**Kick-off: robotic lawn mower, 220 mm cut**

A garden brand wants a battery robotic mower to sell under its own name to owners of small private lawns who don't want to mow or to bury a boundary wire. We build it for them, 20,000 a year. We mould plastics and assemble small appliances. Our tools can have sliding cores, but no collapsing or unscrewing ones. Assembly is by hand, and we have no paint line.

What the brand asks for:

- Swath 220 mm, cutter speed 2,400 rpm. Cutting height covers at least 25 to 55 mm, set without tools.
- Two hours of mowing per charge on an 18 V system, at 30 W average.
- At least 0.3 m/s on the flat. It must climb 35 degree banks and turn round in a path 0.9 m wide.
- No larger than 680 x 490 x 320 mm, and no heavier than 11 kg, so that one person can carry it.
- Lives outdoors in sun and rain, IP55. Owners will clean the cutter with a garden hose on a half-inch coupling.
- Family gardens: design to IEC 60335-2-107. Blade tips stay at least 100 mm inside the outline. The blades stand still within 2 s of a stop command. Lifting, tipping or a knock must be sensed, and running into a fence at full speed must do no damage. A large stop control sits on top.
- It uses the brand's existing dock: 21 V, 2 A, two sprung contacts 72 mm apart, touching from below at 60 mm above the lawn. A wire loop in the dock guides the mower in.

Factory cost must not pass 190 euros. Where a powered convenience and a simple hand control both meet the need, take the hand control.

The designer's answer:

**Turning in a 0.9 m path**

The path decides the layout. A steered front axle on a 322 mm wheelbase with 40 degrees of lock takes the middle of the rear axle round a 384 mm radius. A U-turn then needs at least 2 x 384 + 440 = about 1.2 m. Two separately driven rear wheels with free castors in front turn the mower about the middle of the rear axle. The nose reaches 481 mm to one side and a front tyre, swung outward, about 249 to the other, so it needs about 0.73 m. I choose that.

I work with 9.4 kg. On a 35 degree bank the slope pulls 9.4 x 9.81 x sin 35 = 53 N, and rolling drag in grass adds perhaps 8 N. On 222 mm wheels that is 61 x 0.111 / 2 = 3.4 N m each. A bought 42 mm planetary gearmotor, 150:1, gives 6 N m continuously here and 15 at peak. At 190 degrees a second the wheel runs 0.37 m/s and the motor 4,750 rpm. The gearbox's own ball and needle bearings carry the wheel on a 15 mm shaft, so I need no separate axle. The shaft ends in a 12 mm hexagon, and one M6 screw holds the wheel.

Torque is not the limit on a bank; grip is. With two thirds of the weight on the driven wheels and a friction of 0.6 on grass, the climb ends near arctan 0.4 = 22 degrees. Lugs 5 mm high help, but I can't promise 35.

For the castors I compare a fork with a single bent rod. A fork needs two arms, a crown and a stem. An 8 mm stainless rod makes stem, leg and axle in one piece. With half the weight on one front wheel and that wheel scrubbing sideways, the rod sees about 100 MPa at the top of its leg, half of the 205 or so at which annealed 304 yields. A hard set-down on one wheel is to be tested. The rod is cheaper, and the cost aim settles it. Swivel and wheel all run on sealed 608 bearings.

**A cutter that yields, and moves by hand**

A rigid steel bar, 220 x 30 x 2 mm, holds about 13 J at 2,400 rpm and delivers it to whatever it meets. I use two swinging blades, 35 x 18 x 0.6 mm, on a moulded disc. Each weighs about 2.6 g and carries 0.7 J of its own. Its pull on its pivot is 0.0026 x 251² x 0.093 = 15 N, which a 5.5 mm shoulder screw in a brass insert takes easily. The blades are stamped from 420 stainless, hardened, and ground on both long edges, since the disc runs either way.

The motor drives the disc directly: 0.15 N m at 251 rad/s is 38 W. A belt would let the motor stay put, but adds pulleys, a second shaft that slides, and its bearings. So the motor moves with the disc for height. It stands in a die-cast aluminium cup, 76 mm across, which slides through the floor in a moulded guide. A Tr12x3 screw with a knob under the hatch lifts it through 40 mm in 13.3 turns. Powered height would need another motor, driver and lead; the brief's rule and the cost aim rule it out. A 6 mm rod stops the cup from turning.

A guard moves with the cup, and its skirt ends 4 mm below the blades at every height. Fixed side guards come down to 25 mm above the lawn between front and rear wheels. Each carries a hose nipple whose jet rises towards the blades.

**Keeping water out, yet feeling every knock**

Electronics and battery sit in a two-part ASA box: a tub with a deep well at the rear and a high floor over the cutter, and a deck on top. A foam cord and 14 screws close the rim. ASA stands sun without paint. Where things pass through, I use lip seals on the motor-driven shafts, and O-rings or bonded seals at most other places. The cup has a sliding O-ring, with a rubber bellows below that keeps clippings off it. A membrane vent lets the box breathe.

A bumper strip on a fixed body would feel a knock but not a lift. So the whole shell, one 3 mm moulding in UV-stabilised PC, floats on four posts. Each post has a rubber buffer for knocks and a spring-loaded plunger for lifting, and Hall sensors read magnets through the deck wall, with no holes. With about 8.2 kg under the shell and 4 x 5 N/mm of buffer, and with the wheels no longer pushing, the mower stops from 0.37 m/s in 0.37 x √(8.2 / 20,000) = 7.5 mm. The shell has 8 mm backwards. It has only 4 mm forwards or sideways, so the controller must slow turns on the spot, by an amount still to be worked out, and holds reversing to 0.18 m/s, which takes 0.18 x √(8.2 / 20,000) = 3.6 mm.

The stop button is 130 mm wide and also latches the hatch: pressing it trips a stop switch and frees the hatch over the keys and height knob. The hatch has its own switch, so the mower can't restart while it is open. The carrying handle lies behind the deck, above the shell's tail rim, so a hand lifts the shell and trips the rear sensors first.

**Power and wiring**

Two hours at 30 W is 60 Wh. Ten 18650 cells, five in series and two in parallel, hold 90 Wh; 80% of that is 72. The pack lies low between the gearmotors under a bracket, which carries the main board above it. Everything on the deck ends at the panel board, and one 12-core ribbon with a service loop joins that to the main board. Combs keep the looms off the moving cup, whose own leads have slack for the travel. The satellite receiver sits under plastic only. Nickel-plated bronze strips under the nose meet the dock, and two coils follow its loop.

**Making and servicing it**

At 20,000 a year moulds pay, so nearly every large piece is moulded in its final colour. The shell parts at its widest line, and a slide frees the chin. The wheels have soft tyres moulded on. Snap hooks have windows under their barbs, so that straight cores form them.

The tub takes swivel bearings, contacts and guide, then cutter, drives, battery and main board. The deck arrives complete with panel, sensors and posts. Console, hatch, guards, disc and wheels follow, and the shell snaps on last. Blades change from below with one hexagon key. A new battery means pulling off the shell and the height knob, lifting out the deck and the main board, and undoing 25 screws in all, which I accept for a sealed box.

**Check against the brief**

- Size: missed in one case. It is 610 x 440 x 290 mm with the front wheels straight, and 220 + 249 = about 470 wide in a turn, when one front tyre swings out past the flank. But when it changes from reverse to forward, both can swing outward at once, and it is 498 wide, 8 over the limit. Each swivel must move at least 4 mm inward, which the model doesn't have yet. Mass: met by estimate, 9.4 kg, to be weighed.
- Swath and cutter speed: met, 220 mm and 2,400 rpm. Height: met, 20 to 60 mm by knob.
- Running time: met on paper, 72 Wh against 60 at 18 V. The 30 W average is to be tested in thick grass.
- Speed: met, 0.37 m/s. Turning: met, about 0.73 m.
- 35 degree bank: missed. The drives have the torque, but grip ends near 22 degrees. Before release the rear tyres need coarser lugs that grip at 0.70 / 0.67 = 1.05, to be tested on wet grass. If none does, the brand must say whether a gentler bank will do, since driving the front wheels too would take two more gearmotors.
- Blade tips: met, about 109 mm inside the flanks, 105 with the shell pushed aside, and 103 if the cup tilts as well.
- Stop control: missed. It is large enough, 130 mm wide at its foot and about 108 on top, but the front 12 mm of its length, ahead of the hinge, does nothing. Before release the hinge must move well ahead of the button's front edge, to beside the keys, so that a push anywhere on top works; the hatch's catch then has to be worked out anew, and the force needed at that edge tested. The model doesn't have the moved hinge or the coarser rear lugs yet. Stopping: disc and blades have about 0.0007 kg m², so 0.15 N m of braking needs 0.0007 x 251 / 0.15 = 1.2 s. Shorted windings brake less as the disc slows, so the time has to be worked out from the motor's data, then tested against 2 s.
- Fence at full speed: to be tested. The buffers need 7.5 of their 8 mm if the wheels stop pushing at once; if they push on to the limit of their grip, 0.4 x 92 = 37 N, it takes about 9.6 mm, and the shell reaches its hard stop. So stiffer buffers and slower reversing are needed before that test. Lift, tilt and knock each have a sensor; thresholds, IP55 and IEC 60335-2-107 are to be tested.
- Hose: half-inch coupling met; how well the jet cleans is to be tested. The owner must first raise the cutter to its top setting, or the skirt blocks the jet.
- Dock: met, strips at 72 mm centres, 60 mm above the lawn. Its 21 V is just the 5 x 4.2 V of a full pack; how much charge the diode in between costs is to be measured. Finding the dock by its loop, and mowing by satellite without a buried wire, are to be tested.
- Volume, tooling and no paint: met by the choice of processes.
- Cost: not costed yet; the parts and labour must be added up against 190 euros. The hand-set height, bent-rod castors, direct cutter drive and self-coloured mouldings serve it.

Three points remain. The safe distance leaves an uncut strip along walls. The blade guard covers most of the cup's floor, so motor temperature needs a test. And the short guide lets the cup tilt: 0.4 mm of play a side at its ends moves the skirt's edge by 0.4 / 18 x 93 = about 2 mm, all the room it has beside the hose nipples. Their threaded stubs must become about 3 mm shorter.

design.py (build123d, millimetres) builds the pieces and their assembly, and ends with product, the parts list, where each made piece names the folder of its shop programs. Its other words: bodies: what moves as one, the first standing still; joins: how the copies of a body hold; joints: a tree, each at 0 in the pose drawn; after: joints that move first; holds_by: the pair that keeps a setting, or hand, or load; stops: copies that meet at the end of a range; loops: pins that close a linkage; couples: gears, screws, belts and cables; rolls: how it runs on the floor; springs: their two ends; cables: drawn only; order: each copy with the way it comes from, and how far; show: about six seconds of the product at work; along: threaded on before the wire is fixed; flexes: a piece that bends as the hinge; bends: pressed aside as the other moves; yearly: how many are made in a year; spec: the ratings, loads, sizes and flows of such a product; drives: what moves each axis; unit: two parts of one bought reducer or screw. Part 1 of 4:

FILE: design.py
"""Robotic lawn mower, 220 mm cut: a shell that floats on four posts over a sealed two-part chassis."""
import math
from bisect import bisect
from functools import cache
from itertools import accumulate

from build123d import *

LENGTH, WIDTH, HEIGHT = 610, 440, 290  # the nose points to -y, the left side to +x; the rear axle lies over the origin
SIDES = (1, -1)
DRAFT, PIN_DRAFT = 1, 0.6
WALL = 3
SCREW, SCREW_LENGTH, SCREW_PILOT, SCREW_CLEAR, PILOT_DEPTH, BOSS = 3.9, 13, 3.1, 4.5, 11.5, 8.4  # thread-forming screws
SMALL_SCREW, SMALL_LENGTH, SMALL_PILOT, SMALL_DEPTH, SMALL_BOSS = 2.9, 9.5, 2.3, 9, 6
MAGNET_D, MAGNET_T = 8, 3
BOARD_T = 1.6
GASKET_T, GASKET_SEAT, GASKET_HOLE = 1.5, 1.15, 4.3
RING_SEAT = 1.15  # for O-rings of 1.5

# Wheels
REAR_R, REAR_W, REAR_FACE = 111, 44, 207
FRONT_R, FRONT_W, FRONT_FACE, WHEELBASE = 65, 48, 200, 322
SPOKES, SPOKE_PHASE = 5, 132
REAR_RIM_R, REAR_BEAD_R, REAR_SPOKE_W, REAR_POCKET, REAR_CAP_R, REAR_CAP_DISH, REAR_LUGS, LUG_HEIGHT = 103.5, 88, 30, 24, 32, 17, 24, 5
FRONT_RIM_R, FRONT_BEAD_R, FRONT_SPOKE_W, FRONT_POCKET, FRONT_CAP_R, FRONT_CAP_DISH, FRONT_LUGS = 57.5, 51, 18, 16, 25, 18, 14
SPOKE_FACE, CAP_TOP, CAP_CATCH, CAP_WALL, CAP_HOOK_W, CAP_BARB = -5, 4, -2, 2, 8, 0.6  # along the axle, from the tyre's outer face

# Rear drives
DRIVE_FACE, GEARBOX_D, GEARBOX_L, WHEEL_MOTOR_L, GEAR_RATIO = 150, 42, 56, 42, 150
GEARBOX_PILOT, GEARBOX_CIRCLE, AXLE_D, AXLE_SHOULDER, AXLE_END, HEX_AF = 28, 36, 15, 20, 47, 12
BONDED_SEAL = (4.5, 7, 1)
COVER_T, COVER_SIZE, COVER_PITCH, DRIVE_HOLE = 4, 60, 48, 46

TRAIL, CASTOR_X = 16, 166
CASTOR_Y = TRAIL - WHEELBASE
BEARING_BORE, BEARING_D, BEARING_W, BEARING_PRESS = 8, 22, 7, 0.08  # 608-2RS
BEARING_SEATS, SWIVEL_SEATS = (-42, -13), (150.5, 163)  # along the axle from the tyre's outer face, and above the ground
SPINDLE_BEND, SPINDLE_LEG_X, SPINDLE_KNEE_Z, SPINDLE_SLOPE, SPINDLE_END_PLAY, SPINDLE_COLLAR = 12, 141, 137, 20, 0.3, (BEARING_BORE + 0.05, 12, 5)
OUTRIGGER_WEBS, OUTRIGGER_Z, OUTRIGGER_SLOPE, SWIVEL_BOSS = (-34, 0, 34), 142, 25, BEARING_D + 5  # the webs fan out from the swivel by these angles

# Tub and deck
WELL_Z, FLOOR_Z, RIM_Z, STEP_Y, TUB_DRAFT = 52, 104, 160, -60, 1.5
TUB_PLAN = [(91, -396, 30), (91, -272, 24), (142, -231, 24), (142, 82, 22)]  # corners (x, y, radius) of one side, at the rim
RIM_W, RIM_H, CORD_D, CORD_GROOVE_W, CORD_GROOVE_H = 8, 6, 4.5, 5, 3.2
RIM_SCREWS = [(s * x, y) for s in SIDES for x, y in ((50, -407), (102, CASTOR_Y), (131, -254), (153, -140), (153, -55), (153, 55), (100, 93))]
LOOM_X, LOOM_COMBS, LOOM_Z = 100, (-170, -85), 122
DECK_COMB_X, DECK_COMBS, DECK_LOOM_Z = 76, (-235, -165), 169
HANDLE_W, HANDLE_END, HANDLE_BAR, HANDLE_H, HANDLE_RIBS = 140, 119, 10, 16, (56, 65)
HANDLE_Z = 189  # 7 above the rim of the shell's tail, which a hand must raise first, and the rear lift sensors with it
HANDLE_RAMP = [(99, RIM_Z), (HANDLE_END - HANDLE_BAR, HANDLE_Z + 4)]  # (y, z) of its ribs' lower edge
DECK_Z, TOWER_Z, TOWER_W, TOWER_FRONT, TOWER_REAR = 182, 218, 120, -241, 36
SWITCH_AT, SWITCH_HOLE, VENT_AT = (98, 54), 20.2, (-84, 62)
CONTACT_X, CONTACT_STUDS, CONTACT_HOLE, CONTACT_W, CONTACT_T, CONTACT_BEND = 36, (-384, -371), 4, 14, 2, 6
CONTACT_FOOT, CONTACT_LEG_Y, CONTACT_Z, CONTACT_END = -364, -398, 60, -440
CONTACT_SEAT_Z, CONTACT_STUD_L, WASHER_T, NUT_T = FLOOR_Z + 5, 20, 0.8, 3.2  # M4
SIDE_GUARD_Y, SIDE_GUARD_L, SIDE_GUARD_X, SIDE_GUARD_Z, FENCE_X, FENCE_Z, FENCE_T = -175, 88, (81, 176), 44, 127, 25, 2
SIDE_GUARD_SCREW_X, SIDE_GUARD_PITCH, WASH_Z, WASH_HOLE, WASH_JET = (88, 119), 64, 36, 12.5, 55  # the jet rises by so many degrees

# Cutter, at the middle of its 20 to 60 mm
CUTTER_Y, CUT_HEIGHT, LIFT, CUT_D, LEAD = -180, 40, 20, 220, 3
BLADE_L, BLADE_W, BLADE_T, BLADE_HOLE, BLADE_HEEL, BLADE_BEVEL, BLADE_LAND = 35, 18, 0.6, 5.8, 9, 20, 0.05
INSERT_D, INSERT_L, INSERT_HEAD = 7, 5, (9, 2)  # its hexagon by flats and height
BLADE_R = CUT_D / 2 - (BLADE_L - BLADE_HEEL)
DISC_Z, DISC_R, HUB_Z, HUB_D, HUB_FLANGE, HUB_NECK, HUB_H, HUB_PILOT, HUB_CIRCLE, SET_SCREW_Z = 41, 93, 52, 40, 7, 20, 18, 14, 30, 12.5
CUP_Z, CUP_D, CUP_FLOOR, CUP_FLANGE_Z, CUP_FLANGE_T, CUP_FLANGE_D, CUP_SCREW_R = 76, 76, 3.5, 168, 5, 102, 46
CUTTER_MOTOR_D, CUTTER_MOTOR_L, CUTTER_MOTOR_CIRCLE, CUTTER_PILOT, CUTTER_NECK, CUTTER_SHAFT = 48, 45, 30, 16, 10, 8
SHAFT_WASHER, SHAFT_TAP = (4.3, 12, 1), 12  # washer ISO 7093
MOTOR_GASKET = (20, 40)
GUARD_R, GUARD_T, GUARD_SCREW_R, GUARD_EDGE_Z = 117, 2.5, 29, CUT_HEIGHT - 4  # its skirt ends below the blades
BELLOWS_SEAT_D, BELLOWS_SEAT_H, BELLOWS_D, BELLOWS_T = 98, 5, 128, 1.2
OVERTRAVEL = 0.6  # the nut meets its stops on the screw so much before cup or guard meet the chassis
GLAND_Z, GUIDE_FLANGE_Z, GUIDE_TOP, GUIDE_PITCH, ROD_D, ROD_L = 111, 119, CUP_FLANGE_Z - LIFT - OVERTRAVEL, 76, 6, 80
CUP_SCREW_ANGLES, ROD_ANGLE, NUT_PITCH, NUT_L = (30, 150, 270), 0, 26, 16
CUP_TOP, CUTTER_MOTOR_Z = CUP_FLANGE_Z + CUP_FLANGE_T, CUP_Z + CUP_FLOOR
NUT_Z = CUP_TOP + WALL
LEAD_SCREW_D, LEAD_SCREW_TIP, COLLAR_Z, COLLAR_D, COLLAR_T, RELIEF_D = 12, NUT_Z - LIFT, NUT_Z + NUT_L + LIFT, 18, 2.6, 8.8
THREAD_END, END_WASHER, END_TAP = COLLAR_Z - 1.5 * LEAD, (5.3, 15, 2), 10  # washer DIN 7349
KNOB_Z, KNOB_AF, KNOB_D, KNOB_H, KNOB_BEARING_D, KNOB_TICKS = 229, 9, 46, 18, 19, 6

# Shell posts
POSTS = [(s * x, y) for x, y in ((112, -205), (116, 40)) for s in SIDES]
SHELL_LIFT, SHELL_BUMP, SHELL_SWAY = 5, 8, 4  # up, back, and forward or sideways
POST_WELL_Z, POST_WELL_D, POST_PITCH, POST_GUIDE_H, PLUNGER_D, PLUNGER_HEAD, PLUNGER_L = 164, 17, 36, 10, 8, (15, 5), 36
BUFFER_D, BUFFER_H, BUFFER_PLATE, BUFFER_NUT, BUFFER_THREAD = 25, 20, 2, (11, 7), 6  # 5 N/mm each at the ball: the four stop the mower from full speed within 7.5 mm
BALL_Z, BALL_D, SOCKET_Z, SOCKET_D, SOCKET_H, SOCKET_LIP = 231, 10, 226, 16, 10, 1.1
BUMP_MAGNET_Y, BUMP_MAGNET_Z, BUMP_BOSS = -350, 185, 12.4

# Electrics
BATTERY, BATTERY_Y = (72, 96, 40), 12
BRACKET_SCREWS = [(s * 25, y) for s in SIDES for y in (-42, 66)]
BRACKET_W, BRACKET_Z, BRACKET_WING_Z, MAIN_BOARD_Z = 60, 97, 135, 143
MAIN_BOARD, MAIN_BOARD_Y = (180, 120), 12
MAIN_BOARD_HOLES = [(s * x, y) for s in SIDES for x, y in ((84, -54), (84, 54), (52, 0))]
PANEL_BOARD, PANEL_BOARD_Y, PANEL_BOARD_Z = (82, 156), -47, 207
PANEL_HOLES = [(s * 36, y) for s in SIDES for y in (-72, -14, 56)]
KEYS, KEY_Y, KEY_D, KEY_PITCH, KEY_SWITCH_H, DISPLAY_Y, DISPLAY = 4, -78, 11, 17, 5, -108, (56, 26)
KEYMAT = (KEYS * KEY_PITCH + 4, KEY_PITCH + 4, 3)
SENSOR_BOARD, LIFT_SENSOR_Z, FRONT_BOARD, FRONT_BOARD_Z = (POST_PITCH + 10, 20), 160, (120, 28), 176
HEIGHT_SENSOR_AT = (-22, -116)  # under the panel board, it looks down on a tab of the cup's lid
MAIN_SOCKETS = {"left motor": (48, -53), "cutter motor": (0, -53), "right motor": (-48, -53), "battery": (82, 10), "main switch": (82, 36), "charging": (82, -14), "panel": (-12, 8)}
PANEL_SOCKETS = {"main board": (0, 20), "lift 1": (30, -44), "lift 2": (-30, -44), "lift 3": (30, 40), "lift 4": (-30, 40), "receiver": (30, 2), "front board": (-30, 2)}
HALL_SOCKET_SHIFT, SENSOR_SOCKET, FRONT_SOCKET = 15, (0, -5.6), (-8, -9)
WINDOW, WINDOW_T = (DISPLAY[0] + 10, DISPLAY[1] + 10, 4), 1.5
CUSHION, CUSHION_T, BRACKET_WINDOW = (BRACKET_W, BATTERY[1] - 6, 4), 3, (32, 60, 6)
RECEIVER_AT, RECEIVER_Z, RECEIVER_PITCH = (100, -105), 170, 46  # beside the console, with only deck and shell above it


# ---------------------------------------------------------------- features that all pieces use
def outline_of(corners):
    """A face from (x, y) or (x, y, radius) corners."""
    with BuildSketch() as outline:
        with BuildLine():
            Polyline(*[c[:2] for c in corners], close=True)
        make_face()
        for x, y, radius in (c for c in corners if c[2:] and c[2]):
            fillet(outline.vertices().sort_by_distance((x, y))[0], radius)
    return outline.face() if outline.face().normal_at().Z > 0 else -outline.face()


def both_sides(corners):
    """The corners of the +x side, with those of the other side after them."""
    return [*corners, *((-x, *rest) for x, *rest in reversed(corners))]


def oblong(w, l, radius=0, at=(0, 0)):
    """A rectangular face."""
    return outline_of([(at[0] + i * w / 2, at[1] + j * l / 2, radius) for i, j in ((-1, -1), (1, -1), (1, 1), (-1, 1))])


def hexagon(across_flats):
    """A hexagonal face."""
    return outline_of([tuple(Vector(across_flats / math.sqrt(3), 0).rotate(Axis.Z, 60 * k))[:2] for k in range(6)])


def grown(face, by):
    """A face with its outline moved out."""
    return Face(face.outer_wire().offset_2d(by, Kind.INTERSECTION)) if by else face


def pad(face, root, tip, draft=DRAFT, mode=Mode.ADD):
    """Extrudes a face from the height root to the height tip, narrowing by the draft."""
    face, way = face if face.normal_at().Z > 0 else -face, Vector(0, 0, abs(tip - root))
    solid = Solid.extrude_taper(face, way, draft) if draft else Solid.extrude(face, way)
    return add(Pos(Z=root) * (solid if solid.center().Z * (tip - root) > 0 else solid.mirror(Plane.XY)), mode=mode)


def pocket(face, mouth, floor, draft=DRAFT):
    """Cuts a face from the height mouth to the height floor, narrowing by the draft."""
    return pad(face, mouth, floor, draft, Mode.SUBTRACT)


def boss(d, root, tip, draft=DRAFT, mode=Mode.ADD):
    """A round boss from the height root to the height tip, d across at its tip."""
    plane, h = Plane((0, 0, tip), (1, 0, 0), (0, 0, root - tip)), abs(tip - root)
    return add(Solid.make_cone(d / 2, d / 2 + h * math.tan(math.radians(draft)), h, plane) if draft else Solid.make_cylinder(d / 2, h, plane), mode=mode)


def rod(d, start, end):
    """A plain cylinder between two heights."""
    return boss(d, start, end, 0)


def bore(d, mouth, floor, draft=0):
    """A hole from the height mouth to the height floor, d across at its floor."""
    return boss(d, mouth, floor, draft, Mode.SUBTRACT)


def pilot(d, mouth, floor):
    """A moulded hole for a thread-forming screw, d across at its mouth."""
    return bore(d - 2 * abs(floor - mouth) * math.tan(math.radians(PIN_DRAFT)), mouth, floor, PIN_DRAFT)


def turned(profile, mode=Mode.ADD):
    """Revolves (r, z) or (r, z, radius) corners about Z."""
    return add(Solid.revolve(Plane.XZ * outline_of(profile), 360, Axis.Z), mode=mode)


def across(face, half, mode=Mode.ADD):
    """Extrudes a face drawn in (y, z) to both sides."""
    return add(Solid.extrude(Plane.YZ.offset(-half) * face, (2 * half, 0, 0)), mode=mode)


def beside(corners, wall):
    """The corners of a line that runs one wall to the right of this one."""
    legs = [(Vector(b) - Vector(a)).normalized().rotate(Axis.Z, -90) for a, b in zip(corners, corners[1:])]
    return [tuple(Vector(p) + (a + b) * (wall / (1 + a.dot(b))))[:2] for p, a, b in zip(corners, [legs[0], *legs], [*legs, legs[-1]])]


def polar(radius, angles, centre=(0, 0)):
    """Points on a circle."""
    return [(centre[0] + radius * math.cos(math.radians(a)), centre[1] + radius * math.sin(math.radians(a))) for a in angles]


def square(pitch, centre=(0, 0)):
    """The corners of a square."""
    return [(centre[0] + i * pitch / 2, centre[1] + j * pitch / 2) for i in SIDES for j in SIDES]


def on_side(side, x, y, z):
    """A place whose z axis points out of the left (1) or the right (-1) side."""
    return Pos(side * x, y, z) * Rot(0, 0, 90 - 90 * side) * Rot(0, 90, 0)


# ---------------------------------------------------------------- shell
SHELL_WALL = 3
SHELL_PARTING = 73  # the widest line, all round
SKIRT_LEAN, FENDER_FROM, FENDER_CURVE = 0.045, 120, 0.00105  # the skirt leans in, and curves in above FENDER_FROM
FLANK_OUT, FLANK_LEAN = 1.8, 0.32
# Half of the shell from nose to tail. Each row: girth from the nose, then the skirt's outline (x, y) and the
# top edge, the recess's edge, the foot of its wall and the edge of the opening (x, y, z).
STATIONS = [
    (0, (0, -478), (0, -448, 166), (0, -379, 196), (0, -374, 196), (0, -333, 205)),
    (40, (40, -476), (36, -446, 166), (18, -378, 196), (17, -373, 196), (14, -333, 205)),
    (81, (80, -467), (71, -438, 167), (36, -375, 197), (34, -370, 197), (29, -331, 205)),
    (121, (118, -452), (101, -423, 169), (52, -368, 199), (50, -364, 198), (42, -327, 206)),
    (161, (150, -428), (124, -404, 175), (65, -358, 203), (61, -354, 200), (54, -319, 207)),
    (202, (175, -396), (138, -378, 182), (75, -344, 209), (68, -340, 202), (63, -307, 209)),
    (243, (192, -357), (143, -345, 193), (82, -325, 218), (72, -320, 206), (68, -293, 213)),
    (288, (203, -314), (143, -308, 209), (87, -298, 228), (75, -294, 214), (72, -280, 218)),
    (335, (209, -267), (141, -265, 226), (91, -263, 238), (78, -261, 226), (75, -257, 226)),
    (390, (212, -212), (138, -212, 241), (95, -212, 250), (79, -212, 239), (76, -212, 239)),
    (451, (213, -152), (136, -152, 254), (96, -152, 261), (80, -152, 250), (77, -152, 250)),
    (521, (212, -82), (134, -82, 263), (97, -82, 270), (80, -82, 258), (77, -82, 258)),
    (591, (209, -12), (130, -12, 270), (97, -12, 276), (79, -12, 263), (76, -12, 263)),
    (651, (204, 48), (125, 46, 275), (93, 36, 279), (77, 30, 266), (74, 29, 266)),
    (695, (198, 92), (120, 84, 278), (87, 62, 281), (74, 48, 267), (71, 47, 267)),
    (718, (192, 114), (115, 102, 281), (80, 75, 282), (69, 58, 268), (67, 56, 268)),
    (738, (177, 126), (105, 112, 283), (69, 84, 284), (61, 65, 269), (59, 63, 269)),
    (778, (137, 132), (82, 117, 286), (52, 90, 286), (46, 70, 270), (45, 67, 270)),
    (846, (68, 134), (41, 118, 289), (26, 93, 288), (23, 72, 271), (22, 69, 271)),
    (914, (0, 134), (0, 118, 290), (0, 94, 289), (0, 73, 271), (0, 70, 271))]
GIRTH = STATIONS[-1][0]
# The creases of the sides, each as (girth, size).
RIM_HEIGHT = [(0, 57), (90, 56), (195, 52), (370, 61), (455, 64), (GIRTH, 64)]
CHIN_IN = [(0, 7), (205, 7), (320, 1), (GIRTH, 1)]
STEP_HEIGHT = [(0, 82), (105, 82), (118, 88), (132, 103), (146, 110), (172, 113), (205, 117), (240, 116), (340, 77), (370, 77), (456, 83), (474, 88), (486, 106), (503, 165), (526, 207), (548, 227), (608, 240), (672, 235), (716, 213), (780, 205), (GIRTH, 205)]
STEP_RISE = [(0, 4), (105, 4), (146, 3), (240, 3), (370, 5), (470, 5), (526, 4), (GIRTH, 4)]
STEP_OUT = [(0, 3), (107, 3), (146, 2), (240, 2), (365, 6), (455, 7), (500, 1.2), (716, 1.2), (780, 0), (GIRTH, 0)]
LEDGE_HEIGHT = [(0, 114), (90, 113), (124, 113), (137, 117), (179, 120), (215, 125), (258, 131), (285, 131), (355, 115), (383, 118), (415, 112), (462, 125), (484, 165), (504, 203), (526, 222), (550, 237), (606, 250), (670, 248), (716, 240), (780, 240), (GIRTH, 240)]
LEDGE_RISE = [(0, 6), (125, 8), (180, 8), (258, 5), (295, 3), (GIRTH, 3)]
LEDGE_IN = [(0, 11), (180, 11), (230, 9), (258, 5), (285, 1.5), (372, 1.5), (394, 0), (GIRTH, 0)]
SHOULDER_HEIGHT = [(0, 157), (156, 156), (208, 161), (235, 166), (262, 177), (292, 188), (326, 196), (346, 194), (361, 182), (375, 154), (388, 129), (405, 126), (432, 128), (442, 135), (456, 166), (482, 205), (510, 228), (552, 248), (602, 258), (653, 261), (712, 262), (745, 266), (790, 275), (GIRTH, 280)]
SHOULDER_IN = [(0, 1), (107, 2), (208, 6), (262, 10), (300, 12), (340, 11), (361, 7), (388, 0), (456, 0), (510, 4), (552, 6), (600, 6), (712, 3), (790, 0), (GIRTH, 0)]
FLANK_DROP = [(0, 2), (210, 2), (245, 3), (281, 7), (321, 13), (348, 17), (364, 30), (380, 66), (398, 102), (417, 110), (438, 114), (458, 103), (484, 75), (520, 42), (564, 17), (621, 9), (671, 10), (728, 12), (790, 6), (GIRTH, 5)]
FENDER_SHARE = [(0, 1), (700, 1), (780, 0.05), (GIRTH, 0.05)]
# From the rim up: chin, bumper, step, panel, ledge, side, shoulder, flank, crown, recess wall, recess floor.
SHELL_CROWNS = [0, 0, 0, 0, 0, 0.01, 0.03, -0.01, 0.03, 0, 0]
SHELL_BLENDS = [0, 1, 1, 1.5, 1.5, 4, 4, 3, 2.5, 1.5]
FRONT_ARCH = [(-400, 40, 0), (-397, 118, 18), (-345, 137, 80), (-296, 143, 60), (-259, 138, 30), (-236, 98, 60), (-229, 40, 0)]  # corners (y, z, radius)
REAR_ARCH = [(-142, 40), (-132, 86), (-123, 128), (-109, 166), (-85, 198), (-51, 219), (-9, 229), (43, 228), (84, 214), (108, 193)]
TAIL_RIM = [(112, 184), (184, 172)]
MUDGUARD_X, MUDGUARD_Y, MUDGUARD_T = 195, -222, 1.6  # a rib behind each front wheel


def eased(keys, at):
    """The size at a place, on a smooth curve through (place, size) keys that never overshoots them."""
    k = min(max(bisect([p for p, _ in keys], at) - 1, 0), len(keys) - 2)
    rate = lambda i: (keys[i + 1][1] - keys[i][1]) / (keys[i + 1][0] - keys[i][0]) if 0 <= i < len(keys) - 1 else 0
    slope = lambda p, q: 2 * p * q / (p + q) if p * q > 0 else 0
    (a, low), (b, high) = keys[k], keys[k + 1]
    t = (at - a) / (b - a)
    return low + (high - low) * t * t * (3 - 2 * t) + (b - a) * t * (1 - t) * ((1 - t) * slope(rate(k - 1), rate(k)) - t * slope(rate(k), rate(k + 1)))


def half_ring(points, places):
    """A curve from the centre plane round the +x side and back to it."""
    ways = [Vector((points[b].X - points[a].X) / (places[b] - places[a]), 0, 0) for a, b in ((0, 1), (-2, -1))]
    return Edge.make_spline(list(points), ways, parameters=list(places), scale=False)


GIRTHS = [*range(0, 100, 13), *range(101, 152, 5), *range(160, 335, 12), *range(338, 512, 7), *range(516, 690, 14), *range(694, 760, 8), 769, 782, 798, *range(GIRTH - 96, GIRTH + 1, 24)]


@cache
def shell_lines():
    """The shell's twelve creases from the rim to the opening, each as a point at every one of GIRTHS."""
    guides = [half_ring([Vector(row[k]) for row in STATIONS], [row[0] for row in STATIONS]).geom_adaptor() for k in range(1, 6)]
    rows = []
    for s in GIRTHS:
        skirt, top, *recess = (Vector(guide.Value(s)) for guide in guides)
        inward = Vector(top.X - skirt.X, top.Y - skirt.Y).normalized()
        lean = lambda z: SKIRT_LEAN * (z - SHELL_PARTING) + eased(FENDER_SHARE, s) * FENDER_CURVE * max(z - FENDER_FROM, 0) ** 2
        step, ledge, inset = eased(STEP_HEIGHT, s), eased(LEDGE_HEIGHT, s), -eased(STEP_OUT, s)
        row = [skirt + inward * (inset + eased(CHIN_IN, s)) + Vector(0, 0, eased(RIM_HEIGHT, s)), skirt + inward * inset + Vector(0, 0, SHELL_PARTING)]
        for z, more in ((step, 0), (step + eased(STEP_RISE, s), eased(STEP_OUT, s)), (ledge, 0), (ledge + eased(LEDGE_RISE, s), eased(LEDGE_IN, s)), (eased(SHOULDER_HEIGHT, s), eased(SHOULDER_IN, s))):
            inset += more
            row.append(skirt + inward * (lean(z) + inset) + Vector(0, 0, z))
        drop = eased(FLANK_DROP, s)
        rows.append([*row, top - inward * (FLANK_OUT + FLANK_LEAN * drop) - Vector(0, 0, drop), top, *recess])
    return [list(line) for line in zip(*rows)]


def normals(line, across):
    """The outward normals along a line of a band that runs on from it by the ways in across."""
    ahead = [Vector(1, 0, 0), *(b - a for a, b in zip(line, line[2:])), Vector(-1, 0, 0)]
    return [t.cross(way).normalized() for t, way in zip(ahead, across)]


def crown_line(low, high, crown):
    """The line that pulls the band between two creases outward, as the middle point of a parabola does."""
    middle, across = [(a + b) / 2 for a, b in zip(low, high)], [b - a for a, b in zip(low, high)]
    return [p + n * (2 * crown * way.length) for p, n, way in zip(middle, normals(middle, across), across)]


def bands(lines, crowns, blends):
    """The faces of the +x half between creases, as one list for each band; a band ends with the blend into the next."""
    loft_of = lambda *rows: Shell.make_loft([Wire([half_ring(row, GIRTHS)]) for row in rows]).face()
    rails = []
    for k, (low, high) in enumerate(zip(lines, lines[1:])):
        rail = []
        for a, m, b in zip(low, crown_line(low, high, crowns[k]), high):
            start, end = (0.45 * math.tanh(blend / 0.45 / (b - a).length) for blend in ([0, *blends][k], [*blends, 0][k]))
            rail.append([a * (1 - t) ** 2 + m * (2 * t * (1 - t)) + b * t * t for t in (start, (start + 1 - end) / 2, 1 - end)])
        rails.append(list(zip(*rail)))
    faces = [[loft_of(*(rail if crown else rail[::2]))] for rail, crown in zip(rails, crowns)]
    for k, blend in enumerate(blends):
        if blend:
            before, after = rails[k][2], rails[k + 1][0]
            faces[k].append(loft_of(before, [(a + c * 2 + b) / 4 for a, c, b in zip(before, lines[k + 1], after)], after))
    return faces


@cache
def shell_inner_lines():
    """The creases of the shell's inside, one wall in from the outside; the rim thins to a lip, so that the sills leave the core."""
    lines = shell_lines()
    pulls = [crown_line(low, high, crown) for low, high, crown in zip(lines, lines[1:], SHELL_CROWNS)]
    inner = []
    for k, line in enumerate(lines[1:-1], 1):
        below, above = normals(line, [p - m for p, m in zip(line, pulls[k - 1])]), normals(line, [m - p for p, m in zip(line, pulls[k])])
        inner.append([p - (a + b) * (SHELL_WALL / max(1 + a.dot(b), 0.9)) for p, a, b in zip(line, below, above)])
    up = [Vector(0, 0, 1)] * len(GIRTHS)
    rim = [p - n * (SHELL_WALL - 1.3) for p, n in zip(lines[0], normals(lines[0], up))]
    opening = [p + n * 0.4 - Vector(0, 0, SHELL_WALL) for p, n in zip(lines[-1], normals(lines[-1], up))]
    return [rim, *inner, opening]


@cache
def shell_faces():
    """The faces of the whole shell before the arches are cut: (chin and all that the core forms, all that shows above the parting)."""
    outer, inner = shell_lines(), shell_inner_lines()
    chin, *shown = bands(outer, SHELL_CROWNS, SHELL_BLENDS)
    hidden = [chin, *bands([outer[0], *inner, outer[-1]], [0, *SHELL_CROWNS, 0], [0] * len(inner))]
    return [[side for band in group for face in band for side in (face, face.mirror(Plane.YZ))] for group in (hidden, shown)]


def closed(faces):
    """The solid that these faces enclose."""
    solid = Solid(Shell(faces))
    return solid.fix() if solid.volume < 0 else solid


@cache
def arch_cutters():
    """The four wheel arches and the open tail."""
    with BuildPart() as cutters:
        with BuildSketch(Plane.YZ):
            add(outline_of(FRONT_ARCH))
        with BuildSketch(Plane.YZ):
            with BuildLine():
                Spline(*REAR_ARCH)
                Polyline(REAR_ARCH[-1], *TAIL_RIM, (TAIL_RIM[-1][0], REAR_ARCH[0][1]), REAR_ARCH[0])
            make_face()
        extrude(amount=WIDTH, both=True)
    return cutters.part


def level(line, z, inset=0):
    """A crease laid flat at a height."""
    up = [Vector(0, 0, 1)] * len(line)
    return [Vector(p.X, p.Y, z) - n * inset for p, n in zip(line, normals(line, up))]


def whole_faces(lines, crowns=None):
    """The faces of both halves between creases, without blends."""
    halves = bands(lines, crowns or [0] * len(lines), [0] * (len(lines) - 2))
    return [side for band in halves for face in band for side in (face, face.mirror(Plane.YZ))]


def lid_on(line):
    """The flat face within a level crease."""
    half = half_ring(line, GIRTHS)
    return Face(Wire([half, half.mirror(Plane.YZ)]))


@cache
def shell_room():
    """All within the middle of the shell's wall, from below its rim to above its opening."""
    middle = [[(a + b) / 2 for a, b in zip(outer, inner)] for outer, inner in zip(shell_lines(), shell_inner_lines())]
    low, high = level(middle[0], 40), level(middle[-1], HEIGHT + 10, 6)
    return closed([lid_on(low), *whole_faces([low, *middle, high], [0, *SHELL_CROWNS, 0]), lid_on(high)])


@cache
def shell_fittings():
    """What hangs inside the shell, up to the middle of its wall: the sockets' bosses, the magnet's boss and the mudguards."""
    room = shell_room()
    with BuildPart() as fittings:
        with Locations(*POSTS):
            boss(SOCKET_D + 4.6, HEIGHT, SOCKET_Z, 0.6)
            add(Solid.make_cone(SOCKET_D / 2, SOCKET_D / 2 - 0.65, HEIGHT - SOCKET_Z, Plane.XY.offset(SOCKET_Z)), mode=Mode.SUBTRACT)
        with Locations((0, BUMP_MAGNET_Y)):
            boss(BUMP_BOSS, HEIGHT, BUMP_MAGNET_Z)
            bore(MAGNET_D + 0.1, BUMP_MAGNET_Z, BUMP_MAGNET_Z + MAGNET_T)
            bore(MAGNET_D - 2, BUMP_MAGNET_Z, BUMP_MAGNET_Z + 30, 0.6)
        for side in SIDES:
            pad(oblong(40, MUDGUARD_T + 2.4, at=(side * (MUDGUARD_X + 19), MUDGUARD_Y)), 176, 62, 0.6)
        add(room, mode=Mode.INTERSECT)
    return fittings.part


@cache
def make_shell():
    with BuildPart() as shell:
        add(closed([face for group in shell_faces() for face in group]))
        add(arch_cutters(), mode=Mode.SUBTRACT)
        add(shell_fittings())
    return shell.part


# ---------------------------------------------------------------- hatch, stop button and console
LID_WALL = 2.5
BUTTON_FRONT, BUTTON_REAR, HATCH_REAR = -53, 32, -54
# Seen from the side, as (y, z): the crests along the middle, and the lower edge that hatch and button share.
HATCH_CREST = [(-340, 221), (-280, 240), (-220, 255), (-160, 266), (-100, 274), (-50, 280), (0, 285)]
BUTTON_CREST = [(-70, 280), (-35, 285), (5, 288), (50, 288)]
LID_EDGE = [(-390, 206), (-345, 208), (-318, 211), (-298, 215), (-274, 224), (-245, 234), (-200, 246), (-150, 255), (-100, 261), (-50, 266), (0, 271), (90, 279)]
HATCH_CROWN, BUTTON_CROWN = 380, 300  # radius across the top
# The hatch's bevel from the front to the rear, as the (x, y) of its lower and of its upper edge.
HATCH_BEVEL = [((0, -319), (0, -287)), ((20, -317), (16, -286)), ((37, -310), (31, -283)), ((51, -298), (43, -277)), ((60, -280), (51, -266)), ((66, -250), (55, -243)),
               ((69, -200), (58, -200)), ((68, -140), (57, -140)), ((66, -80), (55, -80)), ((64, -30), (53, -30))]
BUTTON_FOOT, BUTTON_TOP, BUTTON_LINE_Y = (130, 120), (108, 100), -43  # widths at the front and at the rear
CONSOLE_PLAN = [(0, -324), (22, -323), (42, -318), (57, -304), (64, -282), (69.5, -250), (72, -200), (72, -140), (71, -80), (69.5, -20), (66.5, 43)]
CONSOLE_RIM = [(0, -331), (23, -329.5), (45, -323), (60.5, -307), (68, -284), (71, -250), (73.5, -200), (74, -140), (73.5, -80), (72.5, -20), (71, 45)]
CONSOLE_DROP, CONSOLE_WALL, CONSOLE_RIM_T = 1.2, 2.3, 1.8  # its flat rim stands below the lids' edge, and the shell slides under it in a collision
CONSOLE_FLOOR = [(-340, 191.5), (-295.4, 191.5), (-250, TOWER_Z), (60, TOWER_Z)]  # (y, z) of its underside
CONSOLE_SCREWS = [(s * 48, y) for s in SIDES for y in (-227, 22)]
HATCH_PIVOT, HATCH_SWING, BUTTON_PIVOT, BUTTON_SWING = (-306, 207), 80, (-40, 230), 5  # (y, z) and degrees
HINGE_PIN_D, HINGE_PIN_L, HINGE_PIN_KNURL, HINGE_LUG_X, HINGE_EYE_X, HINGE_EYE_R, HINGE_EYE_T = 5, 80, 6, 36.3, 32.4, 5.1, 2.6
INNER_LUGS, INNER_EYES, HATCH_STOP_Y = (9.8, 17.6, 25.4), (13.7, 21.5), -312  # the open hatch's nose stops beside these
TONGUE_W, TONGUE_Z, TONGUE_T, TONGUE_END = 24, 266.5, 3, -49.7  # the hatch's catch, under the button's front edge
BUTTON_SPRING_Y, BUTTON_SPRING_Z, BUTTON_SPRING_L, BUTTON_MAGNET_Y = -12, 250, 28, 16
STOP_MAGNET_D, STOP_MAGNET_Z, STOP_RECESS_W, STOP_RECESS_Z = 10, 217.2, 18, 211.2  # 24 mT at the switches, 84 mT when pressed
HATCH_MAGNET_Y, HATCH_MAGNET_Z = -65, 221.5  # 8 mT at its switch while the hatch is shut
BUTTON_GATE = (30, -52.4)  # an upright land behind the hatch, where the gate is cut off flush
TRAY_Z = TOWER_Z + LID_WALL


def swung(pivot, point, angle):
    """Where a (y, z) point lies once it has turned about a hinge."""
    return Vector(0, *pivot) + (Vector(0, *point) - Vector(0, *pivot)).rotate(Axis.X, angle)


def height_on(points, y):
    """The height at y of a profile seen from the side."""
    return Edge.make_spline([Vector(0, *p) for p in points]).intersect(Axis((0, y, 0), (0, 0, 1)))[0].Z


@cache
def below_edge(lift=0):
    """All that lies under the lids' lower edge."""
    line = [(y, z + lift) for y, z in LID_EDGE]
    with BuildPart() as room:
        with BuildSketch(Plane.YZ):
            with BuildLine():
                Spline(*line)
                Polyline(line[-1], (line[-1][0], 100), (line[0][0], 100), line[0])
            make_face()
        extrude(amount=130, both=True)
    return room.part


def below_crest(crest, crown, lift=0):
    """All that lies under a crowned top."""
    half = 90
    with BuildPart() as room:
        for y, z in crest:
            with BuildSketch(Plane.XZ.offset(-y)):
                with BuildLine():
                    edge = z + lift - half ** 2 / (2 * crown)
                    ThreePointArc((-half, edge), (0, z + lift), (half, edge))
                    Polyline((half, edge), (half, edge - 110), (-half, edge - 110), (-half, edge))
                make_face()
        loft()
    return room.part


def horseshoe(half, plan):
    """A closed wire through the points of the +x side and their mirror images, straight across the rear."""
    places = [0, *accumulate(math.dist(a, b) for a, b in zip(plan, plan[1:]))]
    ring = [*(Vector(-p.X, p.Y, p.Z) for p in half[:0:-1]), *half]
    return Wire([Edge.make_spline(ring, parameters=[*(-s for s in places[:0:-1]), *places]), Edge.make_line(ring[-1], ring[0])])


def ways_along(half):
    """The direction of such a line at each of its points."""
    return [Vector(1, 0, 0), *((b - p).normalized() + (p - a).normalized() for a, p, b in zip(half, half[1:], half[2:])), half[-1] - half[-2]]


@cache
def hatch_body(inset=0):
    """The hatch's outside as one solid, or with an inset the room inside it."""
    low = [Vector(x, y, height_on(LID_EDGE, y)) for (x, y), _ in HATCH_BEVEL]
    high = [Vector(x, y, height_on(HATCH_CREST, y) - x * x / (2 * HATCH_CROWN)) for _, (x, y) in HATCH_BEVEL]
    shifts = [t.cross(b - a).normalized() * inset for t, a, b in zip(ways_along(low), low, high)]
    foot, head = ([a + (b - a) * t - shift for a, b, shift in zip(low, high, shifts)] for t in (-0.45, 1.45))
    rails = [[Vector(p.X, p.Y, 170) for p in foot], foot, head, [Vector(p.X, p.Y, 310) for p in head]]
    with BuildPart() as body:
        add(Solid.make_loft([horseshoe(rail, [p for p, _ in HATCH_BEVEL]) for rail in rails], ruled=True))
        add(below_crest(HATCH_CREST, HATCH_CROWN, -inset), mode=Mode.INTERSECT)
        fillet(max(body.faces().sort_by(Axis.Z)[-3:], key=lambda f: f.area).edges().sort_by(SortBy.LENGTH)[-1], 6 - inset)
        split(bisect_by=Plane((0, HATCH_REAR - inset, TONGUE_Z), (1, 0, 0), (0, -1, -0.03)))
    return body.part


def hinge_eyes(pivot, top, x=HINGE_EYE_X):
    """Two lugs that hang from a height and end in an eye on the hinge pin."""
    y, z = pivot
    taper = 2 * (top - z) * math.tan(math.radians(0.6))
    for side in SIDES:
        pad(oblong(HINGE_EYE_T + taper, 2 * HINGE_EYE_R + taper, at=(side * x, y)), top, z, 0.6)
        with Locations(on_side(side, x, y, z)):
            rod(2 * HINGE_EYE_R, -HINGE_EYE_T / 2, HINGE_EYE_T / 2)
            bore(HINGE_PIN_D + 0.3, -3, 3)


def magnet_post(d, y, tip):
    """A hollow post that hangs from a lid, with a magnet's pocket in its tip."""
    with Locations((0, y)):
        boss(d + 2.6, HEIGHT, tip, 0.6)
        bore(d + 0.1, tip, tip + MAGNET_T)
        bore(d - 2, tip, HEIGHT, 0.6)


@cache
def hatch_fittings():
    """The hatch's hinge eyes, the ribs under its top and the post for its magnet."""
    y, z = HATCH_PIVOT
    with BuildPart() as fittings:
        for side in SIDES:
            pad(oblong(2.6, 240, at=(side * INNER_EYES[1], -175)), HEIGHT, 220, 0.6)
        add(below_crest(HATCH_CREST, HATCH_CROWN, -LID_WALL - 4), mode=Mode.SUBTRACT)
        for x in INNER_EYES:
            hinge_eyes(HATCH_PIVOT, 232, x)
            with BuildPart():  # gussets that fill the nose and run up behind the eyes
                for side in SIDES:
                    pad(oblong(2.9, 70, at=(side * x, y + 20)), z + 50, z, 0.6)
                across(outline_of([(y + a, z + b) for a, b in ((-9.5, 5), (-3, 2.6), (3.5, 2.6), (50, 34), (50, 46), (-9.5, 46))]), HINGE_LUG_X, Mode.INTERSECT)
        magnet_post(MAGNET_D, HATCH_MAGNET_Y, HATCH_MAGNET_Z)
        add(hatch_body(LID_WALL / 2), mode=Mode.INTERSECT)
    return fittings.part


def hatch_tongue():
    """The catch at the hatch's rear edge, with a ramp below that pushes the button back."""
    with BuildPart() as tongue:
        top = TONGUE_Z + TONGUE_T
        across(outline_of([(HATCH_REAR - 1, TONGUE_Z), (TONGUE_END - 2, TONGUE_Z), (TONGUE_END, top - 1), (TONGUE_END, top), (HATCH_REAR - 1, top)]), TONGUE_W / 2)
    return tongue.part


@cache
def make_hatch():
    with BuildPart() as hatch:
        add(hatch_body())
        add([hatch_body(LID_WALL), below_edge()], mode=Mode.SUBTRACT)
        add([hatch_fittings(), hatch_tongue()])
    return hatch.part


@cache
def button_body(inset=0):
    """The stop button's outside as one solid, or with an inset the room inside it."""
    with BuildPart() as body:
        for lift, (front, rear), (lead, tail) in ((-12, [w + 16 for w in BUTTON_FOOT], (-1.6, -4)), (26, [w - 16 for w in BUTTON_TOP], (5, 9))):
            with BuildSketch(Plane((0, 0, height_on(LID_EDGE, 0) + lift), (1, 0, 0), (0, -0.1, 1))):
                start, end = BUTTON_FRONT + lead + inset, BUTTON_REAR - tail - inset
                add(outline_of(both_sides([(front / 2 - 1.2 * inset, start, 4.5 - inset), (rear / 2 - 1.2 * inset, end, 9 - inset)])))
        loft(ruled=True)
        add(below_crest(BUTTON_CREST, BUTTON_CROWN, -inset), mode=Mode.INTERSECT)
        fillet(body.faces().sort_by(Axis.Z)[-1].edges(), 3.4 - inset)
        if not inset:
            with BuildPart():  # a fine raised line behind the front edge
                pad(oblong(88, 1.4, at=(0, BUTTON_LINE_Y)), 272, HEIGHT, 0)
                add(below_crest(BUTTON_CREST, BUTTON_CROWN, 0.4), mode=Mode.INTERSECT)
    return body.part


def button_notch():
    """The notch in the button's front wall that takes the hatch's tongue."""
    with BuildPart() as notch:
        pad(oblong(TONGUE_W + 4, 10, at=(0, BUTTON_FRONT + 2)), 262, TONGUE_Z + TONGUE_T + 0.1, 3)
    return notch.part


@cache
def button_fittings():
    """The button's legs, its spring seat and the post for its magnet."""
    y, seat = BUTTON_PIVOT[0], BUTTON_SPRING_Z + BUTTON_SPRING_L
    with BuildPart() as fittings:
        hinge_eyes(BUTTON_PIVOT, HEIGHT)
        for side in SIDES:  # toes that stop it on the console's floor
            pad(oblong(3.8, 7, at=(side * HINGE_EYE_X, y - 6)), HEIGHT, TRAY_Z, 0.6)
        with Locations((0, BUTTON_SPRING_Y)):
            boss(12.5, HEIGHT, seat)
            boss(8.8, seat, seat - 6)
            bore(4.6, seat - 6, HEIGHT, DRAFT)
        magnet_post(STOP_MAGNET_D, BUTTON_MAGNET_Y, STOP_MAGNET_Z)
        add(below_crest(BUTTON_CREST, BUTTON_CROWN, -LID_WALL / 2), mode=Mode.INTERSECT)
    return fittings.part


@cache
def make_stop_button():
    with BuildPart() as button:
        add(button_body())
        pad(oblong(6, 2, at=(BUTTON_GATE[0], BUTTON_GATE[1] + 1)), TONGUE_Z - 2, TONGUE_Z + 1, 0)
        add([button_body(LID_WALL), below_edge(), button_notch()], mode=Mode.SUBTRACT)
        add(button_fittings())
    return button.part


def console_prism(outline, inset=0):
    """An upright solid with draft that has this outline at the height of the lids' edge."""
    plan = [Vector(x, y) for x, y in outline]
    outward = [t.cross(Vector(0, 0, 1)).normalized() for t in ways_along(plan)]
    outward[-1] += Vector(0, 1, 0)
    rims = [height_on(LID_EDGE, y) for _, y in outline]
    rails = [[p - n * (inset + (rim - z) * math.tan(math.radians(DRAFT))) + Vector(0, 0, z) for p, n, rim in zip(plan, outward, rims)] for z in (185, HEIGHT - 5)]
    return Solid.make_loft([horseshoe(rail, outline) for rail in rails], ruled=True)


@cache
def console_body(inset=0):
    """The console's outside as one solid, or with an inset the room inside it."""
    floor = [(y - 0.2 * inset, z + inset * LID_WALL / CONSOLE_WALL, 8) for y, z in CONSOLE_FLOOR]
    with BuildPart() as body:
        add(console_prism(CONSOLE_PLAN, inset))
        across(outline_of([*floor, (60, HEIGHT), (-340, HEIGHT)]), 90, Mode.INTERSECT)
    return body.part


def console_bosses():
    """What stands on the console's floor."""
    with BuildPart() as bosses:
        low = CONSOLE_FLOOR[0][1] + 1
        for x, (y, z), floor in ((HINGE_LUG_X, BUTTON_PIVOT, TOWER_Z + 1), *((x, HATCH_PIVOT, low) for x in (HINGE_LUG_X, *INNER_LUGS))):
            for side in SIDES:
                taper = 2 * (z - floor) * math.tan(math.radians(DRAFT))
                pad(oblong(4 + taper, 2 * HINGE_PIN_D + taper, at=(side * x, y)), floor, z)
                with Locations(on_side(side, x, y, z)):
                    rod(2 * HINGE_PIN_D, -2, 2)
        with BuildPart():  # buttresses behind the inner lugs, which also keep the hatch's spring in place
            for x in (side * x for side in SIDES for x in INNER_LUGS):
                pad(oblong(3.4, 44, at=(x, y + 23)), low, z + 6)
            across(outline_of([(y + 3, low), (y + 10, low), (y + 42, low + 18.5), (y + 3, z + 1.5)]), HINGE_LUG_X, Mode.INTERSECT)
        for side in SIDES:  # the open hatch stops on these
            pad(oblong(13, 3, at=(side * INNER_LUGS[1], HATCH_STOP_Y + 1.5)), low, z - 8.6)
        pad(oblong(30, 3, at=(0, HATCH_REAR - 1.5)), TOWER_Z + 1, height_on(LID_EDGE, HATCH_REAR - 1.5) - 0.3, 0.6)  # the hatch shuts on this rib
        for x in (-30, 0, 30):  # the button's rear edge stops on these
            pad(oblong(3, 12.6, at=(x, BUTTON_REAR + 3.3)), TOWER_Z + 1, swung(BUTTON_PIVOT, (BUTTON_REAR, height_on(LID_EDGE, BUTTON_REAR)), -BUTTON_SWING).Z, 0.6)
        with Locations((0, BUTTON_SPRING_Y)):
            boss(15, TOWER_Z + 1, BUTTON_SPRING_Z, 2)
            boss(8.8, BUTTON_SPRING_Z, BUTTON_SPRING_Z + 6)
    return bosses.part


def console_hollows():
    """What is cored out of the console from below or goes through its floor."""
    with BuildPart() as hollows:
        with Locations((0, CUTTER_Y)):
            boss(KNOB_BEARING_D + 3, TOWER_Z - 1, TRAY_Z + 0.5, 3)
            with PolarLocations(KNOB_D / 2 + 6, KNOB_TICKS, 90):  # half a millimetre of cutting height each
                pad(oblong(6, 1.2), TRAY_Z + 0.5, TRAY_Z - 0.4, 3)
        pad(oblong(STOP_RECESS_W, STOP_RECESS_W + 1, 4, at=(0, BUTTON_MAGNET_Y - 0.5)), TOWER_Z - 1, TRAY_Z + 0.5, 3)
        with Locations((0, BUTTON_SPRING_Y)):
            boss(10, TOWER_Z - 1, BUTTON_SPRING_Z - LID_WALL, 2)
            boss(4.4, BUTTON_SPRING_Z - LID_WALL, BUTTON_SPRING_Z + 4)
        pad(oblong(78, 64, 6, at=(0, (KEY_Y + DISPLAY_Y) / 2 - 4)), TOWER_Z - 1, TRAY_Z + 0.5, 3)
        with Locations(*CONSOLE_SCREWS):
            rod(SCREW_CLEAR, TOWER_Z - 1, TRAY_Z + 0.5)
        for x, d in ((HINGE_LUG_X + 10, 5), *((x, 2.8) for x in INNER_EYES)):  # drains
            with Locations(*[(side * x, HATCH_PIVOT[0] + 4) for side in SIDES]):
                rod(d, CONSOLE_FLOOR[0][1] - 1, CONSOLE_FLOOR[0][1] + 3)
    return hollows.part


def console_pin_holes():
    """The hinge pins' seats, and the holes in the wall that they come in by."""
    with BuildPart() as holes:
        for side, play in ((1, -0.05), (-1, 0.1)):  # the knurled end is pressed in, the other is guided
            with Locations(*[on_side(side, 0, *pivot) for pivot in (HATCH_PIVOT, BUTTON_PIVOT)]):
                rod(HINGE_PIN_D + play, HINGE_LUG_X - 2.5, HINGE_LUG_X + 3)
                rod(HINGE_PIN_D + 0.4, HINGE_LUG_X + 2.5, 100)
        with Locations(on_side(-1, 0, *HATCH_PIVOT)):
            rod(HINGE_PIN_D + 0.1, -INNER_LUGS[-1] - 3, HINGE_LUG_X)
    return holes.part


@cache
def make_console():
    with BuildPart() as console:
        add(console_prism(CONSOLE_RIM))
        add(below_edge(-CONSOLE_DROP - CONSOLE_RIM_T), mode=Mode.SUBTRACT)
        add(console_body())
        add(below_edge(-CONSOLE_DROP), mode=Mode.INTERSECT)
        add(console_body(CONSOLE_WALL), mode=Mode.SUBTRACT)
        add(console_bosses())
        add([console_hollows(), console_pin_holes()], mode=Mode.SUBTRACT)
    return console.part

HINGE_PIN_PROFILE = [(0, 0), (HINGE_PIN_D / 2 - 0.5, 0), (HINGE_PIN_D / 2, 0.5), (HINGE_PIN_D / 2, HINGE_PIN_L - 0.5), (HINGE_PIN_D / 2 - 0.5, HINGE_PIN_L), (0, HINGE_PIN_L)]


def make_hinge_pin():
    with BuildPart() as pin:
        turned(HINGE_PIN_PROFILE)
    return pin.part


# ---------------------------------------------------------------- wheels; z runs out along the axle from the tyre's outer face
def pocket_outline(inner, outer, spoke_w, corner):
    """The opening between two spokes, which lies on the x axis."""
    with BuildSketch() as opening:
        Circle(outer)
        Circle(inner, mode=Mode.SUBTRACT)
        with PolarLocations(outer / 2, SPOKES, 180 / SPOKES):
            Rectangle(outer + 2, spoke_w, mode=Mode.SUBTRACT)
    face = opening.faces().sort_by(Axis.X)[-1]
    return face.fillet_2d(corner, face.vertices())


def spoke_pockets(inner, outer, spoke_w, depth, wall):
    """Sinks the five closed pockets that leave the spokes standing; their flanks have a step half way down."""
    step = SPOKE_FACE - depth / 2
    with PolarLocations(0, SPOKES, 180 / SPOKES):
        pad(pocket_outline(inner - wall, outer + wall, spoke_w - 2 * wall - 1, 2 + wall), SPOKE_FACE - 1, SPOKE_FACE - depth - wall, 4)
        pocket(pocket_outline(inner, outer, spoke_w, 2), SPOKE_FACE + 0.01, step, 5)
        pocket(pocket_outline(inner + depth / 20, outer - depth / 20, spoke_w + depth / 10 + 2.4, 1.5), step, SPOKE_FACE - depth, 2)


def sectors(profile, radius, width):
    """One piece of a turned ring on each spoke, so wide at that radius."""
    angle = math.degrees(width / radius)
    sector = Solid.revolve(Plane.XZ * outline_of(profile), angle, Axis.Z)
    return [Rot(0, 0, 360 * k / SPOKES - angle / 2) * sector for k in range(SPOKES)]


def hook_windows(cap_r):
    """The windows under the hooks' barbs, which the hub cap hides."""
    stem = cap_r - CAP_WALL - CAP_BARB - 0.15
    return sectors([(stem, CAP_CATCH), (stem + 1.3, CAP_CATCH), (stem + 1.8, SPOKE_FACE - WALL - 1), (stem, SPOKE_FACE - WALL - 1)], cap_r, CAP_HOOK_W + 1)


def cap_hooks(cap_r):
    """Five hooks that the hub cap's bead snaps over."""
    tip = cap_r - CAP_WALL - 0.15
    add(sectors([(tip - 2.4, SPOKE_FACE - 1), (tip, SPOKE_FACE - 1), (tip, CAP_CATCH + 0.6), (tip - 1.1, CAP_CATCH + 3), (tip - 2, CAP_CATCH + 3)], cap_r, CAP_HOOK_W))
    add(hook_windows(cap_r), mode=Mode.SUBTRACT)


def bead(radius):
    """The corners of the raised ring that ends the tyre's wall, from the tyre inward."""
    return [(radius, -WALL), (radius - 0.2, 0.5, 1.5), (radius - 3.4, 0.5, 1.5), (radius - 4.2, SPOKE_FACE)]


@cache
def make_rear_wheel():
    hub_end, seat, back = DRIVE_FACE + AXLE_SHOULDER + 0.5 - REAR_FACE, DRIVE_FACE + AXLE_END - REAR_FACE, SPOKE_FACE - WALL
    with BuildPart() as wheel:
        turned([(3.3, SPOKE_FACE), (3.3, back), (REAR_BEAD_R - 2, back), (REAR_BEAD_R, -2 * WALL), (REAR_RIM_R - 3.4, -2 * WALL, 1.5), (REAR_RIM_R - 3, -REAR_W),
                (REAR_RIM_R - 0.4, -REAR_W), (REAR_RIM_R, -REAR_W / 2), (REAR_RIM_R - 0.3, -WALL, 2), *bead(REAR_BEAD_R)])
        spoke_pockets(REAR_CAP_R + 3, REAR_BEAD_R - 5, REAR_SPOKE_W, REAR_POCKET, LID_WALL)
        boss(20, back + 1, hub_end)
        with PolarLocations(0, SPOKES, 180 / SPOKES):  # ribs from the hub to the pockets and on to the rim
            pad(oblong(REAR_CAP_R - 5, 2.4, at=(REAR_CAP_R / 2 + 5.5, 0)), back + 1, SPOKE_FACE - REAR_POCKET, 0.6)
            pad(oblong(REAR_RIM_R - REAR_BEAD_R + 3, 2.4, at=((REAR_RIM_R + REAR_BEAD_R) / 2 - 3, 0)), -WALL - 1, SPOKE_FACE - REAR_POCKET, 0.6)
        pocket(hexagon(HEX_AF + 0.35), hub_end, seat, 0.25)  # the screw clamps its floor to the shaft's end
        bore(6.6, SPOKE_FACE, seat)
        cap_hooks(REAR_CAP_R)
    return wheel.part


@cache
def make_rear_tyre():
    middle, root = -REAR_W / 2, REAR_R - LUG_HEIGHT
    with BuildPart() as tyre:
        turned([(REAR_BEAD_R - 1, 0.3), (root - 1, 0, 3), (REAR_R - 0.6, -5, 4), (REAR_R, middle), (REAR_R - 0.6, -REAR_W + 2), (REAR_R - 2, -REAR_W), (REAR_RIM_R - 1, -REAR_W), (REAR_RIM_R - 1, -WALL - 1), (REAR_BEAD_R - 1, -WALL - 1)])
        gap = outline_of([(root - 0.6, -4.6, 1), (root + 7, -8.5), (root + 7, 8.5), (root - 0.6, 4.6, 1)])
        for start, edge in ((0, 1), (180 / REAR_LUGS, -REAR_W - 1)):  # two staggered rows of lugs
            with PolarLocations(0, REAR_LUGS, start):
                pocket(gap, edge, middle, 3)
        turned([(REAR_BEAD_R - 2, 1), (REAR_BEAD_R - 0.1, 1), (REAR_BEAD_R - 0.1, -WALL), (REAR_BEAD_R - 2, -WALL)], Mode.SUBTRACT)
        add(make_rear_wheel(), mode=Mode.SUBTRACT)
    return tyre.part


@cache
def make_front_wheel():
    back, (inner_seat, outer_seat), rim_end = SPOKE_FACE - WALL, BEARING_SEATS, -FRONT_W + 3
    with BuildPart() as wheel:
        turned([(BEARING_D / 2, SPOKE_FACE), (BEARING_D / 2, back), (FRONT_BEAD_R - 2, back), (FRONT_RIM_R - 3.2, back - 3), (FRONT_RIM_R - 2.8, rim_end), (FRONT_RIM_R - 0.4, rim_end),
                (FRONT_RIM_R, -FRONT_W / 2), (FRONT_RIM_R - 0.3, -9, 4), (FRONT_BEAD_R + 1.5, -WALL - 0.5), *bead(FRONT_BEAD_R)])
        spoke_pockets(FRONT_CAP_R + 1, FRONT_BEAD_R - 5, FRONT_SPOKE_W, FRONT_POCKET, CAP_WALL)
        boss(BEARING_D + 4.6, back + 1, -FRONT_W, 0.6)
        with PolarLocations(0, SPOKES, 180 / SPOKES):
            pad(oblong(13, 2, at=(19.5, 0)), back + 1, SPOKE_FACE - FRONT_POCKET, 0.6)
        seat = (BEARING_D - BEARING_PRESS) / 2  # seats for two 608 bearings and a lip seal
        turned([(0, 0), (seat + 0.5, 0), (seat + 0.5, SPOKE_FACE), (seat, SPOKE_FACE - 0.6), (seat, outer_seat), (seat - 1.3, outer_seat), (seat - 1.4, -FRONT_W / 2), (seat - 1.3, inner_seat + BEARING_W),
                (seat, inner_seat + BEARING_W), (seat, -FRONT_W + 0.6), (seat + 0.5, -FRONT_W), (0, -FRONT_W)], Mode.SUBTRACT)
        cap_hooks(FRONT_CAP_R)
    return wheel.part


def front_tread(shoulder):
    """The front tyre's balloon section, with its shoulders sunk by so much."""
    with BuildSketch(Plane.XZ) as section:
        with BuildLine():
            half = [(FRONT_BEAD_R - 0.1, 0), (FRONT_R - 7 - shoulder / 3, 1.4 + shoulder / 3), (FRONT_R - 2.6 - shoulder, 7 + shoulder / 2), (FRONT_R - 0.5 - shoulder, 15)]
            edge = Spline(*[(r, -z) for r, z in half], (FRONT_R - shoulder / 3, -FRONT_W / 2), *[(r, z - FRONT_W) for r, z in half[:0:-1]], (FRONT_RIM_R - 2.8, -FRONT_W + 0.3))
            Polyline(edge @ 1, (FRONT_RIM_R - 2.8, -FRONT_W + 3), (FRONT_RIM_R - 2, -FRONT_W + 4), (FRONT_RIM_R - 2, -9), (FRONT_BEAD_R - 0.1, -WALL - 1), edge @ 0)
        make_face()
    return Solid.revolve(section.sketch.face(), 360, Axis.Z)


@cache
def make_front_tyre():
    gap = outline_of([(FRONT_R - 6, -3.2, 1), (FRONT_R + 3, -7.5), (FRONT_R + 3, 7.5), (FRONT_R - 6, 3.2, 1)])
    with BuildPart() as tyre:
        add(front_tread(0))
        with BuildPart(mode=Mode.SUBTRACT):  # shallow gaps that leave two staggered rows of blocks on the shoulders
            for start, edge in ((0, 1), (180 / FRONT_LUGS, -FRONT_W - 1)):
                with PolarLocations(0, FRONT_LUGS, start):
                    pad(gap, edge, -FRONT_W / 2, 4)
            add(front_tread(1.8), mode=Mode.SUBTRACT)
        add(make_front_wheel(), mode=Mode.SUBTRACT)
    return tyre.part


def hub_cap(radius, dish):
    inside, floor = radius - CAP_WALL, CAP_TOP - 1.5
    catch = [(inside + 0.2, SPOKE_FACE), (inside - CAP_BARB, SPOKE_FACE + 1.5), (inside - CAP_BARB, CAP_CATCH - 0.3), (inside, CAP_CATCH + 0.1)]  # a bead all round
    with BuildPart() as cap:
        turned([(0, floor + 0.3), (dish - 1, floor), (dish, CAP_TOP, 1), (radius - 0.4, CAP_TOP, 2.5), (radius, SPOKE_FACE), *catch, (inside - 0.1, CAP_TOP - CAP_WALL, 0.6),
                (dish + 1.5, CAP_TOP - CAP_WALL), (dish, floor - CAP_WALL), (0, floor - CAP_WALL + 0.3)])
    return cap.part


@cache
def make_rear_cap():
    return hub_cap(REAR_CAP_R, REAR_CAP_DISH)


@cache
def make_front_cap():
    return hub_cap(FRONT_CAP_R, FRONT_CAP_DISH)


# ---------------------------------------------------------------- rear drives; z runs out from the gearbox's face
GEARBOX_SCREWS = polar(GEARBOX_CIRCLE / 2, (0, 90, 180, 270))
